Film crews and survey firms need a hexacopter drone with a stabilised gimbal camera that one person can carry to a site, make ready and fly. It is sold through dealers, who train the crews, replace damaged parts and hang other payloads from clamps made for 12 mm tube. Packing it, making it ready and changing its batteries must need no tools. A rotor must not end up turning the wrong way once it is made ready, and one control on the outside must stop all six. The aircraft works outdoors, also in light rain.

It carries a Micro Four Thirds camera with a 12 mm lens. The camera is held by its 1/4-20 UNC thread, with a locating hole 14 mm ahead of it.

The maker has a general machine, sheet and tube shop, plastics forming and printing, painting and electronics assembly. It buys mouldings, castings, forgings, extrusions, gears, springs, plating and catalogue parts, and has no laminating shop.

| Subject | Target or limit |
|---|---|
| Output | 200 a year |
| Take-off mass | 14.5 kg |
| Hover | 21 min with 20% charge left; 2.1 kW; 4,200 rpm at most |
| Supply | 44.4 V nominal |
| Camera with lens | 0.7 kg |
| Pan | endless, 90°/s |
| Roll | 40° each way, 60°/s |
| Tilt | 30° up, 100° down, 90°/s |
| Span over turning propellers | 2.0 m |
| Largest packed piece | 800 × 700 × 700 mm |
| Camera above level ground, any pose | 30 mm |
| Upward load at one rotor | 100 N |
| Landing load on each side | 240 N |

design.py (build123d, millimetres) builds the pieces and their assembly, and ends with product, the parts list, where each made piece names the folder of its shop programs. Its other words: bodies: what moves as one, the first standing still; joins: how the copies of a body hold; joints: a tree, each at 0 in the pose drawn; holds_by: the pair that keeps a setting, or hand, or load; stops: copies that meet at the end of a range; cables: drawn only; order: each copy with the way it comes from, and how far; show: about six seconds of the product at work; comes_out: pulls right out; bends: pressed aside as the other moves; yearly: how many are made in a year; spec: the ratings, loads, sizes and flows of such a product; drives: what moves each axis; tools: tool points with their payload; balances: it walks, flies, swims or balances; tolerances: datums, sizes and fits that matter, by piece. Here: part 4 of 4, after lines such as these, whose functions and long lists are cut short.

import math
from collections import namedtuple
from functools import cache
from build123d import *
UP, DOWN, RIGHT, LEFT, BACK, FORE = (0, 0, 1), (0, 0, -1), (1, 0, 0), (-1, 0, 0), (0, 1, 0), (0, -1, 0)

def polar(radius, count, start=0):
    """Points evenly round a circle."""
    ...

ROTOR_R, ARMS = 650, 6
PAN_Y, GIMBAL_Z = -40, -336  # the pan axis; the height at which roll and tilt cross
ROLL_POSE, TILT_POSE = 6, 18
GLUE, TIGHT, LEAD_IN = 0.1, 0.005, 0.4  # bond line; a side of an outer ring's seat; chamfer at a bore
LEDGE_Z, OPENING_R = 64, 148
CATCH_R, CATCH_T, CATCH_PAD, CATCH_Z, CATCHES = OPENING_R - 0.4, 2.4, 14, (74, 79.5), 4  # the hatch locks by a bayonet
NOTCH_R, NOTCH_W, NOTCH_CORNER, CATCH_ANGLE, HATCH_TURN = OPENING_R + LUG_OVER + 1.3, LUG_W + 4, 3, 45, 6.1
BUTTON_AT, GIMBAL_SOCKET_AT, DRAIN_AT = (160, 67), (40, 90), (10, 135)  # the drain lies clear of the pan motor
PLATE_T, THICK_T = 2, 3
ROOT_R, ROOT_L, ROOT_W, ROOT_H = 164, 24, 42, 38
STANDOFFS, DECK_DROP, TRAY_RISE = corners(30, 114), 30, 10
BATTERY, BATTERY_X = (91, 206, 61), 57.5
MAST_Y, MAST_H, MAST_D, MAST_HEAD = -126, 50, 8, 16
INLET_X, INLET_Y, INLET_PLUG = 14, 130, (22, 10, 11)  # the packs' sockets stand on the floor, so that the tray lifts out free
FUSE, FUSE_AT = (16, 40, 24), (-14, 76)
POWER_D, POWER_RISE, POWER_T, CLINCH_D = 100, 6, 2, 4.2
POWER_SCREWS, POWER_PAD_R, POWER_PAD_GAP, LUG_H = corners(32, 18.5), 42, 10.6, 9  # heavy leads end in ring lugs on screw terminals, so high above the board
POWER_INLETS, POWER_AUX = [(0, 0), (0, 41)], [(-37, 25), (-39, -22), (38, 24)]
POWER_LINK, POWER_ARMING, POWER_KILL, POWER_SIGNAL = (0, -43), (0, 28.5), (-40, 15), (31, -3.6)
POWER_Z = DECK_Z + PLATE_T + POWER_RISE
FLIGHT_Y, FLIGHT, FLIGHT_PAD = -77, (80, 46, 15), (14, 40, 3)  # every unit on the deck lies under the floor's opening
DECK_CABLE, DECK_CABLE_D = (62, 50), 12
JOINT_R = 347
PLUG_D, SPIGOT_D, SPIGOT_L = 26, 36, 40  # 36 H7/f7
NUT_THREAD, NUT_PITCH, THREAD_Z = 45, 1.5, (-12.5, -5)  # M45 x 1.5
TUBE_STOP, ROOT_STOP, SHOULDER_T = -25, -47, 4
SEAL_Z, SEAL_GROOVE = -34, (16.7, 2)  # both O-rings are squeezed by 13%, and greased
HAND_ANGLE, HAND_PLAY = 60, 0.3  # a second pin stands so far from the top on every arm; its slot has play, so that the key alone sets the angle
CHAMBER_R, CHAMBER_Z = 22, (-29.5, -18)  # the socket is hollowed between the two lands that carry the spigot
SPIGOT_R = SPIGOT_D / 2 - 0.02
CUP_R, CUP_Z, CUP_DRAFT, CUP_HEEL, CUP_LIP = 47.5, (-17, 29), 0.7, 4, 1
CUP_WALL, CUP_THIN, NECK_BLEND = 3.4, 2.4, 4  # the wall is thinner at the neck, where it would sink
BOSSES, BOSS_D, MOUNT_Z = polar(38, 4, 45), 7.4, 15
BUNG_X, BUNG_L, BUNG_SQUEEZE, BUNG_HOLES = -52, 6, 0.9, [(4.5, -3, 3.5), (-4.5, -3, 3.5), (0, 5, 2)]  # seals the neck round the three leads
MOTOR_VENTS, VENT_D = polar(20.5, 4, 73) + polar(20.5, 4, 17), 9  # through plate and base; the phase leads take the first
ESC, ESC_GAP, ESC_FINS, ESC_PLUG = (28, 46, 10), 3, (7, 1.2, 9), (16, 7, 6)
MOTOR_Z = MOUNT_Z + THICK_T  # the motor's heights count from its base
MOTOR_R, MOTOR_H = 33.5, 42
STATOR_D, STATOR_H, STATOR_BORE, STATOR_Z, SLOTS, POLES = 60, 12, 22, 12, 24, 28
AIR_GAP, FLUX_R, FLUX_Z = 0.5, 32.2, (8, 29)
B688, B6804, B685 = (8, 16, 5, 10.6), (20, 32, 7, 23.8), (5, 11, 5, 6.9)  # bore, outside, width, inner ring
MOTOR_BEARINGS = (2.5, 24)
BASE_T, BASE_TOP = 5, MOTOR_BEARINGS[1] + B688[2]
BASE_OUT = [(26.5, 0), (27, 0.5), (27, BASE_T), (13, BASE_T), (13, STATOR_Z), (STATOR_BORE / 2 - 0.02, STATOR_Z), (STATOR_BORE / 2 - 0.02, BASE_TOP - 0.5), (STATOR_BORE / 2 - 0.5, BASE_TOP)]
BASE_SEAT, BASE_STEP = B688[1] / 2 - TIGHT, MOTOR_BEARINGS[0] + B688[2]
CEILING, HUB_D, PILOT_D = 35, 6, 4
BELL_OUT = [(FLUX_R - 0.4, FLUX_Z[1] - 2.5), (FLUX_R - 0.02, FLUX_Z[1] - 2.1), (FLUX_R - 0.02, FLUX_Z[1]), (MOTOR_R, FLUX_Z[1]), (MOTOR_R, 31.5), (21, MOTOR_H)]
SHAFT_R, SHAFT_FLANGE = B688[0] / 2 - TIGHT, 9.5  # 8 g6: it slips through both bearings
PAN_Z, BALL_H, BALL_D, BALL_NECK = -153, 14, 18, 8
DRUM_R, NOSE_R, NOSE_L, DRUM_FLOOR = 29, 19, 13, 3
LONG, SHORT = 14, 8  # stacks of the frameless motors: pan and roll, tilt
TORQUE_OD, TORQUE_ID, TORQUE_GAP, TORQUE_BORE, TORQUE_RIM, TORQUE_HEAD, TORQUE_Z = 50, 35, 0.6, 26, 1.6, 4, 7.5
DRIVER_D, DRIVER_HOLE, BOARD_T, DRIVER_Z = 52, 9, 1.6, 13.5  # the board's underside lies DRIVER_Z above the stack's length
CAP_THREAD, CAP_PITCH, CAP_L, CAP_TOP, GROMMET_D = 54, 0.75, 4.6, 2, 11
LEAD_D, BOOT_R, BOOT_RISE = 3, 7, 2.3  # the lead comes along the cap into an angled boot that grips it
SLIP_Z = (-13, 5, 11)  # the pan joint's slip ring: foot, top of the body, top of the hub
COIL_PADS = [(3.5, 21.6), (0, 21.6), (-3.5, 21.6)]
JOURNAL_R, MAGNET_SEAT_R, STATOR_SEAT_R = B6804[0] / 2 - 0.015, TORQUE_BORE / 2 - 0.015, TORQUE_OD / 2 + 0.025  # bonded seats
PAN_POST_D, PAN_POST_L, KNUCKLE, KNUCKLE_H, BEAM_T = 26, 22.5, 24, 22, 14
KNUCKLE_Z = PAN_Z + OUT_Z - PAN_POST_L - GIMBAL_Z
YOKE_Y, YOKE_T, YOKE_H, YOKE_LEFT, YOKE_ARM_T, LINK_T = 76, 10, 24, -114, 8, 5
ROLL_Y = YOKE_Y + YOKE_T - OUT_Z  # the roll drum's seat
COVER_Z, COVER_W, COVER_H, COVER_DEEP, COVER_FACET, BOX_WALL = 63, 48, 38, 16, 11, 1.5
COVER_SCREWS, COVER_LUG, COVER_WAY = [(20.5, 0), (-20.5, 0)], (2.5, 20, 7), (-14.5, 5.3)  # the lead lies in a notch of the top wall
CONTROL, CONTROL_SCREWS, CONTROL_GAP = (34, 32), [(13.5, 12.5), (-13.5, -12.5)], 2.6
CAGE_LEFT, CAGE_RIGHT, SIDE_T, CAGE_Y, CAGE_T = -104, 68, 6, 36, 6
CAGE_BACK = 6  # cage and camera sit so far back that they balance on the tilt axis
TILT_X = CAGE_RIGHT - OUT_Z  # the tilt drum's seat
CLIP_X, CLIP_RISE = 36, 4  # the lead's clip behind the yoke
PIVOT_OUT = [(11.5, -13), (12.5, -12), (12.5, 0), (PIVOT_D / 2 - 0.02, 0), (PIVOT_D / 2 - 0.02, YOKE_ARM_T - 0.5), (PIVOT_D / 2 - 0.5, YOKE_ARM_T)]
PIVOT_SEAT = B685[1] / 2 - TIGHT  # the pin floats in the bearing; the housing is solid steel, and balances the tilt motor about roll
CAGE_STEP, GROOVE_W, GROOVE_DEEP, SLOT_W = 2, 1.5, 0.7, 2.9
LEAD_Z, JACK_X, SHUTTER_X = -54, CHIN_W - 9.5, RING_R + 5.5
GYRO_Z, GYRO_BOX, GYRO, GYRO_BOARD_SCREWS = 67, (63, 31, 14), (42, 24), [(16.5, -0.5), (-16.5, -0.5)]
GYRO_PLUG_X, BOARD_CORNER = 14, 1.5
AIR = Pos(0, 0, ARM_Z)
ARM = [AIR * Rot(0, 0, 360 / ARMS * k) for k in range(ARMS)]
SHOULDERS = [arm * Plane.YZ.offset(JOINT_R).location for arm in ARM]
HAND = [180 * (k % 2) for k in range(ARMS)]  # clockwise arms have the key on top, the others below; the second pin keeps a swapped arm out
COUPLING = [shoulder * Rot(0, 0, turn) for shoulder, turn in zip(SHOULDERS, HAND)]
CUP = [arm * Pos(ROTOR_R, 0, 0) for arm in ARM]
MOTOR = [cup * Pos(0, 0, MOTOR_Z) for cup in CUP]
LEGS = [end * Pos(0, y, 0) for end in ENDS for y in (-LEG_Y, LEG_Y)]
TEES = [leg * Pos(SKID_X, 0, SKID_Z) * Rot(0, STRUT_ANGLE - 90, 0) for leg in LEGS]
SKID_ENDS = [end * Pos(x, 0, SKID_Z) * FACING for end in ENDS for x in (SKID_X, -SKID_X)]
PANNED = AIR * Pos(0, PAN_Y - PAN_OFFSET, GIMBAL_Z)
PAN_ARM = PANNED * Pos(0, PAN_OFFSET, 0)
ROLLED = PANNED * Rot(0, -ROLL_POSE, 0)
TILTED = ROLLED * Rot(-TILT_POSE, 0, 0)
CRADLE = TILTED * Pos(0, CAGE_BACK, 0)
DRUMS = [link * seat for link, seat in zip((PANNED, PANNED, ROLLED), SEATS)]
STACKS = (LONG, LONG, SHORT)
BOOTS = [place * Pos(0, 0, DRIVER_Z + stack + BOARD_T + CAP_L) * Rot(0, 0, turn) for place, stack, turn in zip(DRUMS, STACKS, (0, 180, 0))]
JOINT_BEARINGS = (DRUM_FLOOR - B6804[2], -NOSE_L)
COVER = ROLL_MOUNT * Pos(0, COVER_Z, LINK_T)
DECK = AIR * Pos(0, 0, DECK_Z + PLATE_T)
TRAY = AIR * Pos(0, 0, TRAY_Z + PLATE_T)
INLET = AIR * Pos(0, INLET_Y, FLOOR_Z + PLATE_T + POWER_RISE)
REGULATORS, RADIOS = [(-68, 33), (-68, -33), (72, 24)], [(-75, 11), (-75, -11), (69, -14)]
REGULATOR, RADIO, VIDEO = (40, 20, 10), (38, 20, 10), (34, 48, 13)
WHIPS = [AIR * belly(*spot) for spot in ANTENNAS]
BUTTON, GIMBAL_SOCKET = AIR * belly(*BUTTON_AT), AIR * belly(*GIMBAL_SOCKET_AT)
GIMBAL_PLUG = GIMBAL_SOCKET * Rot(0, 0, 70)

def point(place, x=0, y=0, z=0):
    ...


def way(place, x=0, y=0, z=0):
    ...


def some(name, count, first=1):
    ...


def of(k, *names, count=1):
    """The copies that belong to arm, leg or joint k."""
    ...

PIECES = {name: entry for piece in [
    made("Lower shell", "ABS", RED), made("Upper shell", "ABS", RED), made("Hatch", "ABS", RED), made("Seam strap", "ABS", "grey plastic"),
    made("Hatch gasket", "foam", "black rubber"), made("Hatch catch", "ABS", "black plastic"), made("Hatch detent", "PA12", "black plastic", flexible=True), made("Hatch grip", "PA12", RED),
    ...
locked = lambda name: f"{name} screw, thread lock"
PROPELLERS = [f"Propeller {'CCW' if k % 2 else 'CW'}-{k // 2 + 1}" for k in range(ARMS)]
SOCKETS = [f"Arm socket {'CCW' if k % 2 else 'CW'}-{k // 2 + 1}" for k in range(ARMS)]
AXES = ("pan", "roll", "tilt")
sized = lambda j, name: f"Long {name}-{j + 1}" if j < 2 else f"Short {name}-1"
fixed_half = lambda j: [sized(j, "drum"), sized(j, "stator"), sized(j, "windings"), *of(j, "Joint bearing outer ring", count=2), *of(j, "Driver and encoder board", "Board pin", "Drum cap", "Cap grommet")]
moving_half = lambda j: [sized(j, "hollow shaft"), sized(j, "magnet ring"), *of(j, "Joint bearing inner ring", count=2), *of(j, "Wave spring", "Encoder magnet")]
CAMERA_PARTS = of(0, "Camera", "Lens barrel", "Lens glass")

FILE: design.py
BODIES = {
    "frame": ["Floor-1"],
    "hatch": ["Hatch-1", "Slip tape-1", "Hatch detent-1", *some("Hatch grip", 2), *some("Hatch catch", CATCHES)],
    "arming button": ["Arming button-1"],
    **{f"rotor {k + 1}": [*of(k, "Motor bell", "Motor shaft", "Flux ring", "Motor magnets", "Motor wave spring", "Motor circlip"), *of(k, "Motor bearing inner ring", "Motor shim", count=2),
                          *of(k, "Hub washer", locked("Hub"), count=4), PROPELLERS[k]] for k in range(ARMS)},
    **{f"collar {k + 1}": of(k, "Collar") for k in range(ARMS)},
    "pan link": [*moving_half(0), *fixed_half(1), *of(0, "Cable bush", "Cable liner", "Slip ring", "Pan post", "Pan arm", "Roll mount", "Stop pin", "Stop buffer", "Controller cover", "Gimbal controller board"),
                 *of(0, locked("Pan"), locked("Foot"), locked("Drum"), locked("Trim"), count=4), *of(0, "Cover screw", "Small board screw", count=2)],
    "roll yoke": [*moving_half(1), *fixed_half(2), *of(1, "Cable liner", "Stop pin", "Stop buffer"), *of(0, "Yoke", "Cable clip", "Tilt mount", "Pivot housing", locked("Pivot set"), "Pivot bearing outer ring"),
                  *some("Yoke dowel", 2), *some(locked("Yoke"), 4), *some(locked("Drum"), 4, 5), *some(locked("Tilt"), 2)],
    "camera cage": [*moving_half(2), *CAMERA_PARTS, "Cable liner-3", *of(0, "Pivot bearing inner ring", "Pivot pin", "Left side", "Right side", "Cage front", "Gyro housing", "Gyro board", "Shutter module", "Video converter", "Camera shelf", "Camera slide", "Camera pin", "Camera screw", "Shutter lead"),
                    *some(locked("Tilt"), 4, 3), *some("Cage washer", 11), *some(locked("Side"), 4), *some(locked("Shelf"), 2), *some(locked("Trim"), 3, 5), *some("Gyro screw", 2), *some("Small board screw", 2, 3)],
}

JOINS = [
    ["Upper shell-1", "Lower shell-1", "glue"], ["Hatch gasket-1", "Upper shell-1", "glue"],
    *[[copy, "Hatch-1", "glue"] for copy in BODIES["hatch"][1:]],
    *[[copy, shell, "glue"] for k in range(ARMS) for copy in (*of(k, "Seam strap"), SOCKETS[k]) for shell in ("Upper shell-1", "Lower shell-1")],
    *[[*of(k, name), SOCKETS[k], "glue"] for k in range(ARMS) for name in ("Root tube", "Arm receptacle")],
    *[[*of(k, one, other), how] for k in range(ARMS) for one, other, how in (
        ("Root tube", "Root block", "glue"), ("Arm plug", "Arm spigot", "glue"), ("Arm tube", "Arm spigot", "glue"), ("Key pin", "Arm spigot", "press"), ("Hand pin", "Arm spigot", "press"),
        ("Motor cup", "Arm tube", "glue"), ("Neck bung", "Motor cup", "press"), ("Controller plug", "Speed controller", "press"),
        ("Motor stator", "Motor base", "glue"), ("Phase bush", "Motor base", "press"), ("Motor shaft", "Motor bell", "press"), ("Flux ring", "Motor bell", "glue"), ("Motor magnets", "Flux ring", "glue"))],
    *[[ring, *of(k, "Motor base"), "press"] for k in range(ARMS) for ring in of(k, "Motor bearing outer ring", count=2)],
    *[[*of(k + n * ARMS, "Root pin"), seat, "press"] for k in range(ARMS) for n, seat in enumerate((SOCKETS[k], *of(k, "Root block")))],
    *[[unit, "Avionics deck-1", "glue"] for unit in of(0, "Main fuse", "Gimbal regulator", "Command receiver", "Telemetry radio", "Video transmitter") + of(0, "Avionics regulator", "Damping pad", count=2)],
    *[[pad, "Flight controller-1", "glue"] for pad in some("Damping pad", 2)], ["Satellite receiver-1", "Antenna mast-1", "glue"],
    *[[f"Battery strap-{n}", other, "tie"] for n, pack in ((1, 1), (2, 2), (3, 2), (4, 1)) for other in (f"Battery-{pack}", "Battery tray-1")],  # closed by hook and loop
    *[[pad, "Battery tray-1", "glue"] for pad in some("Battery pad", 2)], *[[*of(j, "Cap grommet", "Drum cap"), "snap"] for j in range(3)],
    *[[*of(n, "Cable liner"), *of(0, wall), "press"] for n, wall in enumerate(("Pan arm", "Yoke", "Right side"))], ["Cable bush-1", "Roll mount-1", "press"],
    *[[standoff, "Avionics deck-1", "press"] for standoff in some("Board standoff", 4)], *[[standoff, "Floor-1", "press"] for standoff in some("Board standoff", 2, 5)], ["Deck grommet-1", "Avionics deck-1", "snap"],
    *[[plug, "Battery socket-1", "press"] for plug in some("Battery plug", 2)],  # held by their sprung contacts
    *[[f"Tee-{n + 1}", f"Skid-{n // 2 + 1}", "glue"] for n in range(4)], *[[*of(n, "Strut plug", "Strut"), "glue"] for n in range(4)],
    *[[f"{name}-{n + 1}", f"Skid-{skid}", "glue"] for name in ("Skid sleeve", "Skid cap") for n, skid in enumerate((1, 2, 2, 1))],
    *[[f"Rail-{rail}", f"Rail cap-{n + 1}", "clamp"] for n, rail in enumerate(2 * (1, 2, 2, 1))],
    *[[ball, plate, "snap"] for n in range(4) for ball in of(n, "Damper ball", count=3) for plate in (f"Damper plate-{n + 1}", "Gimbal plate-1")],
    *[join for j in range(3) for join in ([sized(j, "stator"), sized(j, "drum"), "glue"], [sized(j, "magnet ring"), sized(j, "hollow shaft"), "glue"], [*of(j, "Encoder magnet"), sized(j, "hollow shaft"), "glue"])],
    *[[ring, sized(j, seat), how] for j in range(3) for side, seat, how in (("outer", "drum", "press"), ("inner", "hollow shaft", "glue")) for ring in of(j, f"Joint bearing {side} ring", count=2)],
    *[[*of(j, "Board pin"), sized(j, "drum"), "press"] for j in range(3)], *[[dowel, "Yoke-1", "press"] for dowel in some("Yoke dowel", 2)],
    *[[*of(n, "Stop pin"), other, "press"] for n, mount in enumerate(("Roll mount-1", "Tilt mount-1")) for other in (mount, *of(n, "Stop buffer"))],
    ["Slip ring-1", sized(0, "hollow shaft"), "glue"], ["Slip ring stay-1", "Driver and encoder board-1", "glue"], ["Cable clip-1", "Yoke-1", "glue"],
    ["Pivot bearing outer ring-1", "Pivot housing-1", "press"], ["Pivot pin-1", "Left side-1", "press"], ["Camera pin-1", "Camera slide-1", "press"],
    ["Lens barrel-1", "Camera-1", "glue"], ["Lens glass-1", "Lens barrel-1", "glue"],  # parts of the bought lens, which locks on by its bayonet
    ["Shutter module-1", "Cage front-1", "glue"], ["Video converter-1", "Left side-1", "glue"],
    ["Shutter lead-1", "Cage front-1", "glue"],
]


# ---------------------------------------------------------------- order of assembly
def put(copies, side=None, travel=60, **more):
    return {"put": [copies] if isinstance(copies, str) else copies, **({"from": list(side), "travel": travel} if side else {}), **more}


def group(name, *steps):
    return {"group": name, "steps": list(steps)}


def against(side):
    return [-v for v in side]


def bearing(name, n):
    return of(n, f"{name} bearing outer ring", f"{name} bearing inner ring")


def arm_steps(k):
    out = way(ARM[k], 1)
    return [
        group(f"bell {k + 1}", put(of(k, "Motor bell")), put(of(k, "Motor shaft"), DOWN), put(of(k, "Flux ring"), DOWN), put(of(k, "Motor magnets"), DOWN), put(of(2 * k + 1, "Motor shim"), DOWN), put(of(k, "Motor wave spring"), DOWN)),
        group(f"drive {k + 1}", put(of(k, "Motor base")), put(of(k, "Phase bush"), DOWN), put(bearing("Motor", 2 * k), DOWN), put(bearing("Motor", 2 * k + 1), UP), put(of(k, "Motor stator", "Motor windings"), UP), put(f"@bell {k + 1}", UP),
              put(of(2 * k, "Motor shim"), DOWN), put(of(k, "Motor circlip"), DOWN), put(of(k, "Motor plate"), DOWN), put(of(k, locked("Motor"), count=4), DOWN),
              put(of(k, "Speed controller"), DOWN), put(of(k, locked("Controller"), count=2), DOWN), put(of(k, "Controller plug"), out)),
        group(f"cup {k + 1}", put(of(k, "Motor cup")), put(of(k, "Neck bung"), against(out))),
        group(f"arm {k + 1}", put(of(k, "Arm spigot")), put(of(k, "Arm plug"), out, 90), put(of(k, "Arm tube"), out), put(of(k, "Key pin"), way(COUPLING[k], y=1)), put(of(k, "Hand pin"), way(SHOULDERS[k] * Rot(0, 0, HAND_ANGLE), y=1)), put(of(k, "Spigot O-ring"), against(out)), put(of(k, "Collar"), out, 280),
              put(f"@cup {k + 1}", out), *[put(of(n, "Cup rivet", "Cup rivet mandrel"), DOWN) for n in (2 * k, 2 * k + 1)], put(f"@drive {k + 1}", UP), put(of(k, "Plate screw", count=4), UP)),
    ]


def root_steps(k):
    out = way(ARM[k], 1)
    return [group(f"root {k + 1}", put(SOCKETS[k]), put(of(k, "Arm receptacle"), against(out)), put(of(k, "Root tube"), against(out)), put(of(k, "Root pin"), way(COUPLING[k], y=1)),
                  put(of(k, "Root block"), against(out)), put(of(k + ARMS, "Root pin"), UP), put(of(k, "Collar O-ring"), out)), put(f"@root {k + 1}", UP)]


def fitting_steps(copies, nut, place):
    """Into the belly from outside, with a nut from inside."""
    return [put(copies, way(place, z=1)), put(nut, way(place, z=-1), 40)]


def joint_steps(j):
    rear, name = way(DRUMS[j], z=1), AXES[j]
    return [group(f"{name} shaft", put(sized(j, "hollow shaft")), put(sized(j, "magnet ring"), rear), put(of(j, "Encoder magnet"), rear), *[put(of(0, "Slip ring", "Slip ring hub"), rear)] * (j == 0)),
            group(f"{name} joint", put(sized(j, "drum")), put(bearing("Joint", 2 * j), rear), put(bearing("Joint", 2 * j + 1), against(rear)), put([sized(j, "stator"), sized(j, "windings")], rear),
                  put(f"@{name} shaft", rear), put(of(j, "Board pin"), way(DRUMS[j], y=1)), put(of(j, "Driver and encoder board"), rear), *[put("Slip ring stay-1", rear)] * (j == 0), put(of(j, "Wave spring"), against(rear)))]


def leg_steps(side):
    """One skid with its two struts."""
    legs, out = (2 * side, 2 * side + 1), 1 - 2 * side
    ends = (0, 3) if side == 0 else (1, 2)
    return group(f"leg {side + 1}", put(of(side, "Skid")), *[put(of(n, "Tee"), way(LEGS[n], y=2 * (n % 2) - 1), 140) for n in legs],
                 *[put(of(n, name), way(SKID_ENDS[n], z=1), 100) for n in ends for name in ("Skid sleeve", "Skid cap")],
                 *[step for n in legs for step in (put(of(n, "Strut"), way(TEES[n], z=1)), put(of(n, "Strut plug"), way(LEGS[n], -1), 40), put(of(n + 4, "Strut bolt"), way(TEES[n], 1)), put(of(n + 4, "Strut nut"), way(TEES[n], -1)))])


AHEAD, ASIDE, ABOVE = way(TILTED, y=-1), way(TILTED, 1), way(TILTED, z=1)
ORDER = [
    put("Floor-1"), put(some("Board standoff", 2, 5), DOWN), *[step for k in range(ARMS) for step in root_steps(k)],
    put(some(locked("Root"), 4 * ARMS), DOWN), put("Top ring-1", UP), put(some(locked("Root"), 4 * ARMS, 4 * ARMS + 1), UP),
    put(some("Pillar", 4), DOWN), put(some(locked("Pillar"), 4), UP), put(some("Deck standoff", 4), DOWN, 80), put(some("Tray standoff", 4), UP),
    group("avionics", put("Avionics deck-1"), put(some("Board standoff", 4), DOWN), put(some("Centre post", 2), DOWN), put(some(locked("Deck"), 2, 5), UP), put("Deck grommet-1", UP), put("Power board-1", UP), put(some(locked("Board"), 4), UP), put("Main fuse-1", UP),
          put(some("Damping pad", 2), UP), put("Flight controller-1", UP), put(some("Avionics regulator", 2) + of(0, "Gimbal regulator", "Command receiver", "Telemetry radio", "Video transmitter"), UP)),
    put("@avionics", DOWN, 80), put(some(locked("Deck"), 4), DOWN), put("Battery socket-1", UP), put(some(locked("Socket"), 2), UP),
    group("belly", put("Lower shell-1"), *[step for n, name in enumerate(("Command", "Telemetry", "Video")) for step in fitting_steps(f"{name} antenna-1", of(n, "Antenna nut"), WHIPS[n])],
          *fitting_steps(of(0, "Arming switch", "Arming button"), "Arming switch nut-1", BUTTON), *fitting_steps("Gimbal socket-1", "Gimbal socket nut-1", GIMBAL_SOCKET)),
    put("@belly", DOWN, 120), *[put(of(k, "Seam strap"), path=[[8 * v for v in way(ARM[k] * Rot(0, 0, 180 / ARMS), -1)], [0, 0, 60]]) for k in range(ARMS)], put("Upper shell-1", UP, 80), put("Hatch gasket-1", UP),
    group("tray", put("Battery tray-1"), put(some("Battery pad", 2), UP), put("Antenna mast-1", UP), put(f"{locked('Tray')}-5", DOWN), put("Satellite receiver-1", UP)),
    put("@tray", UP, 100), put(some(locked("Tray"), 4), UP, 100),
    *[step for j in range(3) for step in joint_steps(j)],
    group("controller", put("Controller cover-1"), put("Gimbal controller board-1", BACK), put(some("Small board screw", 2), BACK)),
    group("roll unit", put("Roll mount-1"), put("Stop pin-1", FORE), put("Stop buffer-1", FORE), put("Cable bush-1", BACK), put("@roll joint", BACK), put(some(locked("Drum"), 4), FORE)),
    group("tilt unit", put("Tilt mount-1"), put("Stop pin-2", against(ASIDE)), put("@tilt joint", ASIDE), put(some(locked("Drum"), 4, 5), against(ASIDE)), put("Stop buffer-2", against(ASIDE)),
          put("Right side-1", against(ASIDE)), put("Cable liner-3", against(ASIDE)), put(some(locked("Tilt"), 4, 3), against(ASIDE))),
    group("left side", put("Left side-1"), put("Pivot pin-1", against(ASIDE)), put("Video converter-1", ASIDE)),
    group("pivot", put("Pivot housing-1"), put(bearing("Pivot", 0), ASIDE)),
    group("slide", put("Camera slide-1"), put("Camera pin-1", ABOVE)),
    group("gyro", put("Gyro housing-1"), put("Gyro board-1", AHEAD), put(some("Small board screw", 2, 3), AHEAD)),
    group("cage", put("Cage front-1"), put("Camera shelf-1", against(AHEAD)), put(some("Cage washer", 5, 7), AHEAD), put(some(locked("Shelf"), 2), AHEAD), put(some(locked("Trim"), 3, 5), AHEAD), put("@slide", against(ABOVE)),
          put(CAMERA_PARTS, path=[[5 * v for v in ABOVE], [-120 * v for v in AHEAD]]), put("Camera screw-1", against(ABOVE)),
          put("@gyro", ABOVE), put(some("Cage washer", 2, 5), AHEAD), put(some("Gyro screw", 2), AHEAD), put("Shutter module-1", AHEAD), put("Shutter lead-1", ASIDE)),
    group("gimbal", put("Gimbal plate-1"), put("@pan joint", UP), put(some(locked("Pan drum"), 4), DOWN), put(some("Damper ball", 12), DOWN), put(some("Damper plate", 4), DOWN), put(some("Damper bracket", 4), UP), put(some(locked("Damper"), 8), DOWN),
          put("Pan post-1", DOWN), put("Pan arm-1", DOWN), put("Cable liner-1", DOWN), put(some(locked("Pan"), 4), DOWN), put(some(locked("Trim"), 2), RIGHT), put(some(locked("Trim"), 2, 3), LEFT),
          put("@roll unit", BACK), put(some(locked("Foot"), 4), BACK), put("@controller", FORE), put(some("Cover screw", 2), BACK), put("Yoke-1", FORE, 150), put("Cable liner-2", FORE, 150), put(some(locked("Yoke"), 4), FORE, 150),
          put(some("Yoke dowel", 2), ASIDE), put("@tilt unit", ASIDE), put(some(locked("Tilt"), 2), ASIDE), put("@left side", path=[[15 * v for v in ASIDE], [100 * v for v in AHEAD]]), put("@pivot", against(ASIDE)), put(of(0, locked("Pivot set")), way(ROLLED, z=1), 20), put("Cable clip-1", BACK, 8),
          put("@cage", AHEAD, 160), put(some("Cage washer", 4), AHEAD), put(some(locked("Side"), 4), AHEAD),
          *[put(of(j, name), way(DRUMS[j], z=1), 30) for j in range(3) for name in ("Drum cap", "Cap grommet")]),  # the joints are shut once their leads are plugged in
    leg_steps(0), leg_steps(1),
    group("undercarriage", put("@leg 1"), put(some("Leg bridge", 2), LEFT), put("@leg 2", LEFT), put(some("Strut bolt", 2), FORE), put(some("Strut bolt", 2, 3), BACK), put(some("Strut nut", 2), BACK, 20), put(some("Strut nut", 2, 3), FORE, 20),
          put(some("Rail hanger", 4), DOWN), put(some(locked("Hanger"), 4), UP), put(some("Rail", 2), DOWN), put(some("Rail cap", 4), DOWN), put(some(locked("Clamp"), 8), DOWN),
          put("@gimbal", DOWN, 400), put(some("Rail cap", 4, 5), UP), put(some(locked("Clamp"), 8, 9), UP)),
    put("@undercarriage", DOWN, 80), put(some(locked("Bridge"), 4), DOWN), *[put(of(n, locked("Post")), path=[[0, 0, -22], [30, 200 * side, 0]]) for n, side in enumerate((-1, 1))],
    put("Gimbal plug-1", path=[[70 * v for v in way(GIMBAL_SOCKET, z=1)], [0, 300, 0]]),
    *[step for k in range(ARMS) for step in (*arm_steps(k), put(f"@arm {k + 1}", way(ARM[k], 1), 80))],
    put(PROPELLERS, UP), put(some("Hub washer", 4 * ARMS), UP), put(some(locked("Hub"), 4 * ARMS), UP),
    put(some("Battery", 2), UP, 120), put(some("Battery strap", 4), in_place="threaded"), put(some("Battery plug", 2), UP, 100),  # the straps go in with the tray, and are only closed here
    group("hatch", put("Hatch-1"), put([*some("Hatch catch", CATCHES), "Hatch detent-1", "Slip tape-1"], DOWN), put(some("Hatch grip", 2), UP)),
    put("@hatch", UP, turn={"at": point(AIR), "axis": list(UP), "angle": HATCH_TURN}),
]


# ---------------------------------------------------------------- cables
def run(body, place, *stations):
    """Stations (x, y, z, and the heading) of a cable, on one body."""
    return [[body, point(place, *s[:3]), way(place, *s[3])] for s in stations]


def cable(d, colour, *runs):
    return {"d": d, "finish": f"{colour} rubber", "through": [station for part in runs for station in part]}


def hop(start, end, top):
    """The way of a lead that rises from one unit on the avionics deck, and comes down on another."""
    a, b = Vector(start), Vector(end)
    span = Vector(b.X - a.X, b.Y - a.Y)
    level, knee = span.normalized(), min(9, 0.45 * span.length)
    return run("frame", DECK, (*a, UP), *[(*tuple(spot + level * s * knee)[:2], top, tuple(level)) for spot, s in ((a, 1), (b, -1))], (*b, DOWN))


def pair(start, end, top, apart=(0, 1, 0)):
    """Plus and minus, side by side."""
    return [cable(2, colour, hop(Vector(start) + Vector(apart) * s, Vector(end) + Vector(apart) * s, top)) for s, colour in POLES_BY_SIDE]


POWER_TOP, PHASES, POLES_BY_SIDE = POWER_Z + POWER_T, ("blue", "yellow", "orange"), ((1, "red"), (-1, "black"))
on_board = lambda x, y, high=0: (x, y, POWER_RISE + POWER_T + high)
on_unit = lambda unit, x, y, high=REGULATOR[2]: (unit[0] + x, unit[1] + y, high)
on_flight = lambda x, side=1: (x, FLIGHT_Y + side * (FLIGHT[1] / 2 - 6), FLIGHT_PAD[2] + FLIGHT[2] - 4)
GIMBAL_LINKS, PLUG_Z = ("frame", "pan link", "roll yoke"), GYRO_Z - GYRO[1] / 2 + 1
board_top = lambda j: DRIVER_Z + STACKS[j] + BOARD_T
boot_rise = lambda j: board_top(j) + CAP_L + CAP_TOP + BOOT_RISE


def twist(k, y, z, *marks):
    """Along an arm, at each radius turned by a share of the coupling's hand."""
    return [station for x, share in marks for station in run("frame", ARM[k] * Rot(HAND[k] * share, 0, 0), (x, y, z, RIGHT))]


def arm_cables(k):
    plug, socket, inlet = JOINT_R + TUBE_STOP + 2, JOINT_R + ROOT_STOP - 5, (ESC[0] / 2 + 9, MOUNT_Z - ESC_GAP - ESC[2] / 2)
    inner, outer = [(ROOT_R + 2 + (socket - ROOT_R - 2) * n / 4, n / 4) for n in range(5)], [(plug + 50 * n, 1 - n / 4) for n in range(5)]
    leads = []
    for (y, z, d), colour, contact, terminal, lane in zip(BUNG_HOLES, ("red", "black", "white"), ((6, 0), (-6, 0), (0, 8)),
                                                         [(POWER_PAD_R, s * POWER_PAD_GAP / 2, POWER_TOP + LUG_H, (1, 0, 0.3)) for s in (1, -1)] + [(*POWER_SIGNAL, POWER_TOP, UP)], (-28, -28, -25)):
        leads.append(cable(d, colour, run("frame", ARM[k], terminal, (POWER_PAD_R + 18, y, lane, RIGHT), (112, y, lane, RIGHT), (138, y, lane + 14, (1, 0, 0.8))), twist(k, *contact, *inner)))
        low = CUP_Z[0] + CUP_THIN + 3.5  # a loop under the controller lets the drive be lifted out and unplugged
        leads.append(cable(d, colour, twist(k, *contact, *outer), run("frame", CUP[k], (BUNG_X, y, z, RIGHT), (BUNG_X + BUNG_L, y, z, RIGHT), (-20, y, low, RIGHT), (30, y, low, RIGHT),
                                                                      (39, y, (low + inlet[1]) / 2, UP), (30, y, inlet[1], LEFT), (inlet[0], y, inlet[1], LEFT))))
    spots = [(MOTOR_VENTS[0][0] + x, MOTOR_VENTS[0][1] + y) for x, y in polar(1.75, 3)]
    return leads + [cable(3, colour, run("frame", CUP[k], (*spot, MOUNT_Z - ESC_GAP, UP), (*spot, MOTOR_Z + STATOR_Z - 2.7, UP))) for spot, colour in zip(spots, PHASES)]


def into_boot(j):
    return run(GIMBAL_LINKS[j], BOOTS[j], (0, BOOT_R + 4, CAP_TOP + BOOT_RISE, FORE), (0, 4, CAP_TOP + BOOT_RISE, FORE))


def drum_leads(j):
    """Inside a joint the lead's sheath ends: its four cores lie flat and plug into the board, and its coax passes by. The coils' leads rise to their pads, and are soldered from above."""
    link, top, boot = GIMBAL_LINKS[j], board_top(j), run(GIMBAL_LINKS[j], BOOTS[j], (0, 4, CAP_TOP + BOOT_RISE, FORE))
    onward, head = SLIP_Z[2] if j == 0 else top - 8, TORQUE_Z + STACKS[j] + TORQUE_HEAD
    return [cable(CORE_D, "grey", boot, run(link, DRUMS[j], (2, 0, top + 5, DOWN), (6.8, 0, top + 1, RIGHT))),
            cable(CORE_D, "grey", run(link, DRUMS[j], (-6.8, 0, top + 1, RIGHT), (-0.7, 0, top - 4, DOWN), (-0.7, 0, onward, DOWN))),
            cable(COAX_D, "black", boot, run(link, DRUMS[j], (0.6, 0, top + 5, DOWN), (0.6, 0, onward, DOWN))),
            *[cable(CORE_D, colour, run(link, DRUMS[j], (x, y, head, UP), (x, y, top - BOARD_T, UP))) for (x, y), colour in zip(COIL_PADS, PHASES)]]


def out_of_drum(j):
    return run(GIMBAL_LINKS[j], DRUMS[j], (0, 0, board_top(j) - 8, DOWN))


def battery_cables(s):
    top = POWER_RISE + 34 - TRAY_RISE - PLATE_T
    return [cable(5, colour, run("frame", TRAY, (s * (58 + 14 * n), BATTERY[1] / 2, 22, BACK), (s * (50 + 12 * n), 128 + 7 * n, 40 + 4 * n, (-s, 0.2, 0.8)), (s * (INLET_X + 21 - 5 * n), INLET_Y + 2 + 5 * n, 45 + 7 * n, (-s, -0.15, 0)), (s * (INLET_X + 5 - 10 * n), INLET_Y, top, DOWN)))
            for n, colour in enumerate(("red", "black")[::s])]

def main_lead(colour, x, *stations):
    return cable(6, colour, run("frame", INLET, (x, 0, 0, DOWN), (x, -18, -18, FORE)), run("frame", DECK, *stations))


def antenna_lead(n, *stations):
    return cable(1.8, "black", run("frame", DECK, *stations), run("frame", WHIPS[n], (0, 0, -12, UP)))


def to_gimbal(d, colour, start, top, x, y):
    """Over the deck, down through its grommet, and back under it to the gimbal's socket."""
    spot = Vector(*DECK_CABLE) + Vector(x, y)
    return cable(d, colour, hop(start, spot + Vector(0, 0, 8), top), run("frame", DECK, (spot.X, spot.Y, -1, DOWN), (spot.X - 12, spot.Y - 2, -12, LEFT), (12, GIMBAL_SOCKET_AT[0] + y, -11, LEFT)),
                 run("frame", GIMBAL_SOCKET, (y, 0, -12, UP)))


COAX_D, CORE_D, CONTROL_INLET = 0.8, 1, (-10.7, 8.6)
COVER_LEAD = (COVER_WAY[0], COVER_H / 2 - BOX_WALL, COVER_WAY[1], FORE)
PAN_WAY = [(0, 0, PAN_Z - GIMBAL_Z + SLIP_Z[0], DOWN), (0, 0, KNUCKLE_Z - KNUCKLE_H, DOWN), (-7, 8, 113, (-0.65, 0.75, -0.1)), (COVER_WAY[0], 30, 108, (0, 1, -0.2)), (COVER_WAY[0], 54, 101, (0, 1, -0.5))]
ROLL_WAY = [(0, ROLL_Y - LINK_T - CONTROL_GAP, COVER_Z, BACK), (0, ROLL_Y + 2, COVER_Z, BACK), (0, ROLL_Y + 26, COVER_Z - 8, (0, 1, -0.8)), (0, ROLL_Y + boot_rise(1), 28, DOWN)]
YOKE_WAY = [(0, YOKE_Y + YOKE_T - 1, 0, FORE), (10, YOKE_Y - 1, 0, RIGHT), (21.5, YOKE_Y + 6.5, 0, (0.5, 1, 0)), (CLIP_X - 3, YOKE_Y + YOKE_T + CLIP_RISE, 0, RIGHT), (CLIP_X + 3, YOKE_Y + YOKE_T + CLIP_RISE, 0, RIGHT),
            (62, 74, 0, (1, -1, 0)), (TILT_X + 22, 48, 0, (1, -0.7, 0)), (TILT_X + boot_rise(2), 28, 0, FORE)]
CAGE_WAY = [(CAGE_RIGHT, -CAGE_BACK, 0, LEFT), (CAGE_RIGHT - SIDE_T + 1, -CAGE_BACK, 0, LEFT), (53.5, -CAGE_BACK - 10, 0, FORE), (51, -32.5, 16, (-0.3, 0, 1)), (36, -32.5, 35, (-1, 0, 0.8)), (22, -32.5, 44, (-1, 0, 0.7))]
WING_WAY = [(-89, -29, 6, (1, -0.7, 0.2)), (-78, -33, 9, (1, 0, 0.2)), (-56, -33, 16, (1, 0, 0.7)), (-36, -33, 33, (1, 0, 0.8)), (-22, -33, 44, (1, 0, 0.7))]

# Supply rails
#   44.4 V, 48 A in hover, 150 A peak: two packs in series, anti-spark sockets (the main switch), 8 AWG silicone leads through the 150 A fuse to the power board's shunt
#     rotors 1 to 6, 25 A peak: a 30 A fuse on the power board, 14 AWG pair and throttle lead through root tube, coupling and arm, 40 A speed controller, three phase leads
#     arming button under the tail: it opens the gate on the power board that all six throttle signals pass, so the rotors stop when it is out
#     motor kill: a lead of its own from the command receiver shuts the same gate, even when the flight controller hangs
#   5 V, 2 x 3 A: two regulators behind 2 A fuses, to the flight controller's two inputs
#     satellite receiver with compass, command receiver and telemetry radio: one lead each from the flight controller; a coax from each radio to its whip
#     throttle signals, the button's state, pack voltage and current: one lead between flight controller and power board
#   24 V, 2.6 A peak: the 3 A gimbal regulator behind a 2 A fuse, to the video transmitter and, on two pins a pole, the gimbal's socket, which also takes the CAN pair and the video coax
#     pan, roll and tilt motors, 0.75 A peak each, and their encoders: a driver board in each drum, where the lead plugs in, and goes on through the hollow shaft (at pan, through the slip ring)
#     the lead carries 2.4 A to the pan driver and 1.6 A beyond it; its plugs bear 3 A
#     gimbal controller on the pan arm; gyro board on the cage, at the lead's end; every board plug of this lead is a Pico-Lock with the same pin-out
#     the CAN pair is terminated at its two ends, in the flight controller and on the gyro board
#   5 V, 0.4 A: the gyro board's converter, to shutter module and video converter, by a JST GH socket that no 24 V plug enters
#     video: HDMI from camera to converter, then a micro coax in the lead, which has a micro plug beside each board, to the transmitter
CABLES = [
    *[lead for k in range(ARMS) for lead in arm_cables(k)], *battery_cables(1), *battery_cables(-1),
    main_lead("red", -INLET_X, (*on_unit(FUSE_AT, 0, FUSE[1] / 2, 20), FORE)),
    cable(6, "red", run("frame", DECK, (*on_unit(FUSE_AT, 0, -FUSE[1] / 2, 20), (0.3, -1, 0.2)), (-6.5, 34, 26, (0.25, -1, 0)), (*on_board(*POWER_INLETS[0], LUG_H), (0.15, -1, -0.3)))),
    main_lead("black", INLET_X, (7, 72, 20, (-0.25, -1, 0)), (*on_board(*POWER_INLETS[1], LUG_H), (-0.1, -1, -0.1))),
    cable(2, "grey", run("frame", BUTTON, (0, 0, -33, DOWN)), run("frame", DECK, (51, 128, 26, (-0.6, -1, 0)), (22, 78, 26, (-0.45, -1, 0)), (5, 37, 23, (-0.5, -1, -0.3)), (*on_board(*POWER_ARMING), DOWN))),
    *pair(on_board(*POWER_AUX[0]), on_unit(REGULATORS[0], 12, 4), 19), *pair(on_board(*POWER_AUX[1]), on_unit(REGULATORS[1], 10, 5), 19), *pair(on_board(*POWER_AUX[2]), on_unit(REGULATORS[2], -14, -4), 19),
    *pair(on_unit(REGULATORS[0], 6, -6), on_flight(-13), 31, RIGHT), *pair(on_unit(REGULATORS[1], 6, -6), on_flight(-23), 31),
    cable(2, "grey", hop(on_unit(RADIOS[0], 15, 7), on_board(*POWER_KILL), 19)),  # motor kill
    cable(2.5, "grey", hop(on_unit(RADIOS[0], 12, 4), on_flight(5), 35)), cable(2.5, "grey", hop(on_unit(RADIOS[1], 12, -4), on_flight(-6), 35)),
    cable(3, "grey", hop(on_board(*POWER_LINK), on_flight(12), 26)), cable(2, "grey", hop(on_flight(25), on_unit(RADIOS[2], -8, -18, VIDEO[2]), 31)),
    cable(3, "grey", run("frame", DECK, (*on_unit(REGULATORS[2], REGULATOR[0] / 2, -2, 5), RIGHT), (102, 12, 5, FORE), (92, 2, 5, LEFT), (*on_unit(RADIOS[2], VIDEO[0] / 2, 16, 5), LEFT))),
    cable(3, "black", run("frame", TRAY, (-15, MAST_Y - 10, MAST_H, DOWN), (-15, MAST_Y - 10, 2, DOWN), (-14, MAST_Y, -7, BACK), (-9, FLIGHT_Y - 26, -7, BACK)), run("frame", DECK, (*on_flight(-9, -1), DOWN))),
    antenna_lead(0, (*on_unit(RADIOS[0], -RADIO[0] / 2, 4, 5), LEFT), (-115, 40, 7, BACK), (-116, 80, 11, (0.1, 1, 0.1)), (-108, 98, 14, (0.3, 1, 0))),
    antenna_lead(1, (*on_unit(RADIOS[1], -RADIO[0] / 2, -4, 5), LEFT), (-122, 14, 6, (-0.3, 1, 0)), (-133, 108, 12, (0.3, 1, 0)), (-70, 162, 13, (1, 0.2, 0)), (-14, 153, 13, (1, -0.1, 0))),
    antenna_lead(2, (*on_unit(RADIOS[2], VIDEO[0] / 2, -4, 7), RIGHT), (115, 20, 7, BACK), (116, 80, 11, (-0.1, 1, 0.1)), (108, 98, 14, (-0.3, 1, 0))),
    to_gimbal(3, "black", on_unit(REGULATORS[2], 8, 6), 19, 0, 1.8), to_gimbal(2, "grey", on_flight(21.5), 35, -1, -1), to_gimbal(COAX_D, "black", on_unit(RADIOS[2], 6, -8, VIDEO[2]), 31, 1.5, -2.5),
    cable(LEAD_D, "black", run("frame", GIMBAL_PLUG, (24, 0, 21.5, RIGHT)), run("frame", AIR, (34, 52, -118, DOWN), (30, 39, -131, (-0.4, -1, 0)), (9, 8, -120, (-0.5, -1, 0.4)), (0, PAN_Y + DRUM_R, PAN_Z + boot_rise(0), FORE)), into_boot(0)),  # with a drip loop
    cable(LEAD_D, "black", run("pan link", PAN_ARM, *PAN_WAY), run("pan link", COVER, (COVER_WAY[0], COVER_H / 2 + 3, COVER_WAY[1], FORE), COVER_LEAD)),
    cable(CORE_D, "grey", run("pan link", COVER, COVER_LEAD, (CONTROL_INLET[0], CONTROL_INLET[1] + 3.7, COVER_WAY[1], FORE))),
    cable(COAX_D, "black", run("pan link", COVER, COVER_LEAD, (-11.5, 16.7, 3.2, (0.7, 0, -1)), (-7, 13, 1.3, (0.6, -1, 0)), (-1, 3, 1.3, (0.4, -1, 0)), (0, 0, -1, DOWN))),
    cable(LEAD_D, "black", run("pan link", PANNED, *ROLL_WAY), into_boot(1)),
    cable(LEAD_D, "black", out_of_drum(1), run("roll yoke", ROLLED, *YOKE_WAY), into_boot(2)),
    cable(LEAD_D, "black", out_of_drum(2), run("camera cage", CRADLE, *CAGE_WAY, (GYRO_PLUG_X, -32.5, PLUG_Z, UP))),
    *[lead for j in range(3) for lead in drum_leads(j)],
    cable(COAX_D, "black", run("camera cage", CRADLE, (GYRO_PLUG_X - 2, -34.5, 51, DOWN), (0, -35, 46, LEFT), *[(x, y + 2.2, z, against(heading)) for x, y, z, heading in WING_WAY[::-1]])),
    cable(3, "black", run("camera cage", CRADLE, (2 - GYRO_PLUG_X, -32.5, PLUG_Z, DOWN), (0, -29, 47, RIGHT), (32, -28, 36, (1, 0, -0.8)), (SHUTTER_X + 1, -26, 12, DOWN), (SHUTTER_X, -CAGE_Y, 1.6, FORE), (SHUTTER_X, CAGE_STEP - CAGE_Y - CAGE_T, 1.6, FORE))),
    cable(3, "black", run("camera cage", CRADLE, (SHUTTER_X, CAGE_STEP - CAGE_Y - CAGE_T, -1.6, BACK), (SHUTTER_X, -CAGE_Y, -1.6, BACK), (SHUTTER_X - 1, -26, -12, DOWN), (46, -26, -44, (-0.5, 0, -1)), (33, -26, LEAD_Z, LEFT),
                          (JACK_X, -CAGE_Y, LEAD_Z, FORE), (JACK_X, -CAGE_Y - 2, LEAD_Z, FORE))),
    cable(3, "black", run("camera cage", CRADLE, *WING_WAY, (-GYRO_PLUG_X - 1, -32.5, PLUG_Z, UP))),
    cable(3, "black", run("camera cage", CRADLE, (-93, 1, 0, BACK), (-93, 9, 0, BACK), (-82, 20, 0, RIGHT))),
]


def fits(face, *seats):
    """A turned piece's seating face, and the seats on its axis (band, radius, height) that are held closer."""
    features = [{"at": [radius, 0, z], "size": band, "ra": 0.8} for band, radius, z in seats]
    return {"general": "ISO 2768-mK", "datums": [list(face), features[0]["at"]], "features": features}


JOINT_SEATS = [z + B6804[2] / 2 for z in JOINT_BEARINGS]
MOTOR_SEATS = [z + B688[2] / 2 for z in MOTOR_BEARINGS]
SIZED = (("Long", LONG), ("Short", SHORT))
TOLERANCES = {
    "Motor base": fits((11, 0, 0), *[("JS7", BASE_SEAT, z) for z in MOTOR_SEATS], ("js8", BASE_OUT[5][0], STATOR_Z + STATOR_H / 2)),
    "Motor shaft": fits((SHAFT_FLANGE - 1, 0, CEILING), ("js6", SHAFT_R, MOTOR_SEATS[0]), ("js6", HUB_D / 2 + 0.015, CEILING + 3)),
    "Motor bell": fits((SHAFT_FLANGE, 0, CEILING), ("H7", HUB_D / 2, CEILING + 3), ("js7", BELL_OUT[1][0], FLUX_Z[1] - 1)),
    "Flux ring": fits(((FLUX_R + MOTOR_R) / 2, 0, FLUX_Z[1]), ("H7", FLUX_R, STATOR_Z)),
    **{f"Arm socket {hand}": fits((20, 0, 0), ("H7", SPIGOT_D / 2, CHAMBER_Z[1] / 2), ("H7", SPIGOT_D / 2, SEAL_Z)) for hand in ("CW", "CCW")}, "Arm spigot": fits((20, 0, 0), ("js7", SPIGOT_R, -SPIGOT_L / 2)),
    **{f"{size} drum": fits((DRUM_R - 4, 0, 0), *[("JS7", B6804[1] / 2 - TIGHT, z) for z in JOINT_SEATS], ("JS8", STATOR_SEAT_R, TORQUE_Z + stack / 2)) for size, stack in SIZED},
    **{f"{size} hollow shaft": fits((11, 0, DRUM_FLOOR), ("js7", JOURNAL_R, sum(JOINT_SEATS) / 2), ("js7", MAGNET_SEAT_R, TORQUE_Z + stack / 2)) for size, stack in SIZED},
    "Pivot housing": fits((11, 0, 0), ("js7", PIVOT_OUT[3][0], YOKE_ARM_T / 2), ("JS7", PIVOT_SEAT, YOKE_ARM_T - B685[2] / 2)),
    "together": [["Yoke", "Tilt mount"]],  # the dowel holes are reamed with a bar through the drum's seat and the pivot's bore
}

HOVER_RPM, TOP_RPM = 4200, 6000  # a rotor lifts 27 N at 0.64 N m, and 54 N at 1.3 N m
spin = lambda turns: {f"rotor {k + 1}": 360 * turns * (1 if k % 2 else -1) for k in range(ARMS)}

product = {
    "name": "Hexacopter drone with three-axis gimbal camera",
    "yearly": 200,
    "pieces": PIECES,
    "bodies": BODIES,
    "joins": JOINS,
    "joints": [
        *[{"name": f"rotor {k + 1}", "type": "hinge", "on": "frame", "moves": f"rotor {k + 1}", "at": point(MOTOR[k], z=BASE_TOP / 2), "axis": list(UP)} for k in range(ARMS)],
        *[{"name": f"collar {k + 1}", "type": "screw", "on": "frame", "moves": f"collar {k + 1}", "at": point(COUPLING[k]), "axis": way(ARM[k], 1), "pitch": NUT_PITCH, "range": [0, 1800], "comes_out": True,
           "holds_by": of(k, "Collar", "Collar O-ring")} for k in range(ARMS)],
        {"name": "hatch", "type": "hinge", "on": "frame", "moves": "hatch", "at": point(AIR, z=LEDGE_Z), "axis": list(UP), "range": [0, HATCH_TURN],
         "holds_by": ["Hatch detent-1", "Upper shell-1"]},  # at the end of its turn it lifts off
        {"name": "arming button", "type": "slide", "on": "frame", "moves": "arming button", "at": point(BUTTON), "axis": way(BUTTON, z=-1), "range": [0, 2.5], "holds_by": ["Arming button-1", "Arming switch-1"]},
        {"name": "pan", "type": "hinge", "on": "frame", "moves": "pan link", "at": point(DRUMS[0]), "axis": list(UP)},
        {"name": "roll", "type": "hinge", "on": "pan link", "moves": "roll yoke", "at": point(DRUMS[1]), "axis": list(FORE), "range": [-40 - ROLL_POSE, 40 - ROLL_POSE]},
        {"name": "tilt", "type": "hinge", "on": "roll yoke", "moves": "camera cage", "at": point(ROLLED), "axis": ASIDE, "range": [TILT_POSE - 30, TILT_POSE + 100]},
    ],
    "stops": [{"joint": "hatch", "at": 0, "between": ["Hatch catch-1", "Upper shell-1"]}],
    "bends": [["Hatch detent-1", "Upper shell-1"]],
    "drives": [
        *[{"joint": f"rotor {k + 1}", "by": of(k, "Motor stator", "Motor magnets"), "rated": 0.8, "peak": 1.4, "speed": 6 * TOP_RPM} for k in range(ARMS)],
        *[{"joint": AXES[j], "by": [sized(j, "stator"), sized(j, "magnet ring")], "rated": rated, "peak": peak, "speed": speed} for j, (rated, peak, speed) in enumerate(((0.42, 0.6, 90), (0.42, 0.6, 60), (0.25, 0.4, 90)))],
    ],
    "tools": [{"on": "Camera-1", "at": point(TILTED), "payload_kg": 0.7}],
    "balances": True,
    "cables": CABLES,
    "tolerances": TOLERANCES,
    "order": ORDER,
    "show": [
        {"move": {**spin(2), "roll": -ROLL_POSE, "tilt": TILT_POSE}, "seconds": 1, "steady": True},
        {"move": {**spin(6), "pan": 90, "tilt": TILT_POSE + 45}, "seconds": 1.5, "steady": True},
        {"move": {**spin(11), "pan": -90, "roll": 20, "tilt": TILT_POSE + 90}, "seconds": 2, "steady": True},
        {"move": {**spin(13), "pan": -30, "roll": -30, "tilt": TILT_POSE + 20}, "seconds": 0.8, "steady": True},
        {"move": {**spin(15), "pan": 0, "roll": 0, "tilt": 0}, "seconds": 0.8, "steady": True},
    ],
    "spec": {"grams": 14500, "volts": 44.4, "watts": 2100, "run_hours": 0.35, "use": "outdoor", "rpm": HOVER_RPM,
             "loads": [{"on": "Motor cup-1", "newtons": 100, "way": list(UP)}, {"on": "Skid-1", "newtons": 240, "way": list(UP)}]},  # 30 N m at a coupling; half of a landing at 3 g
}
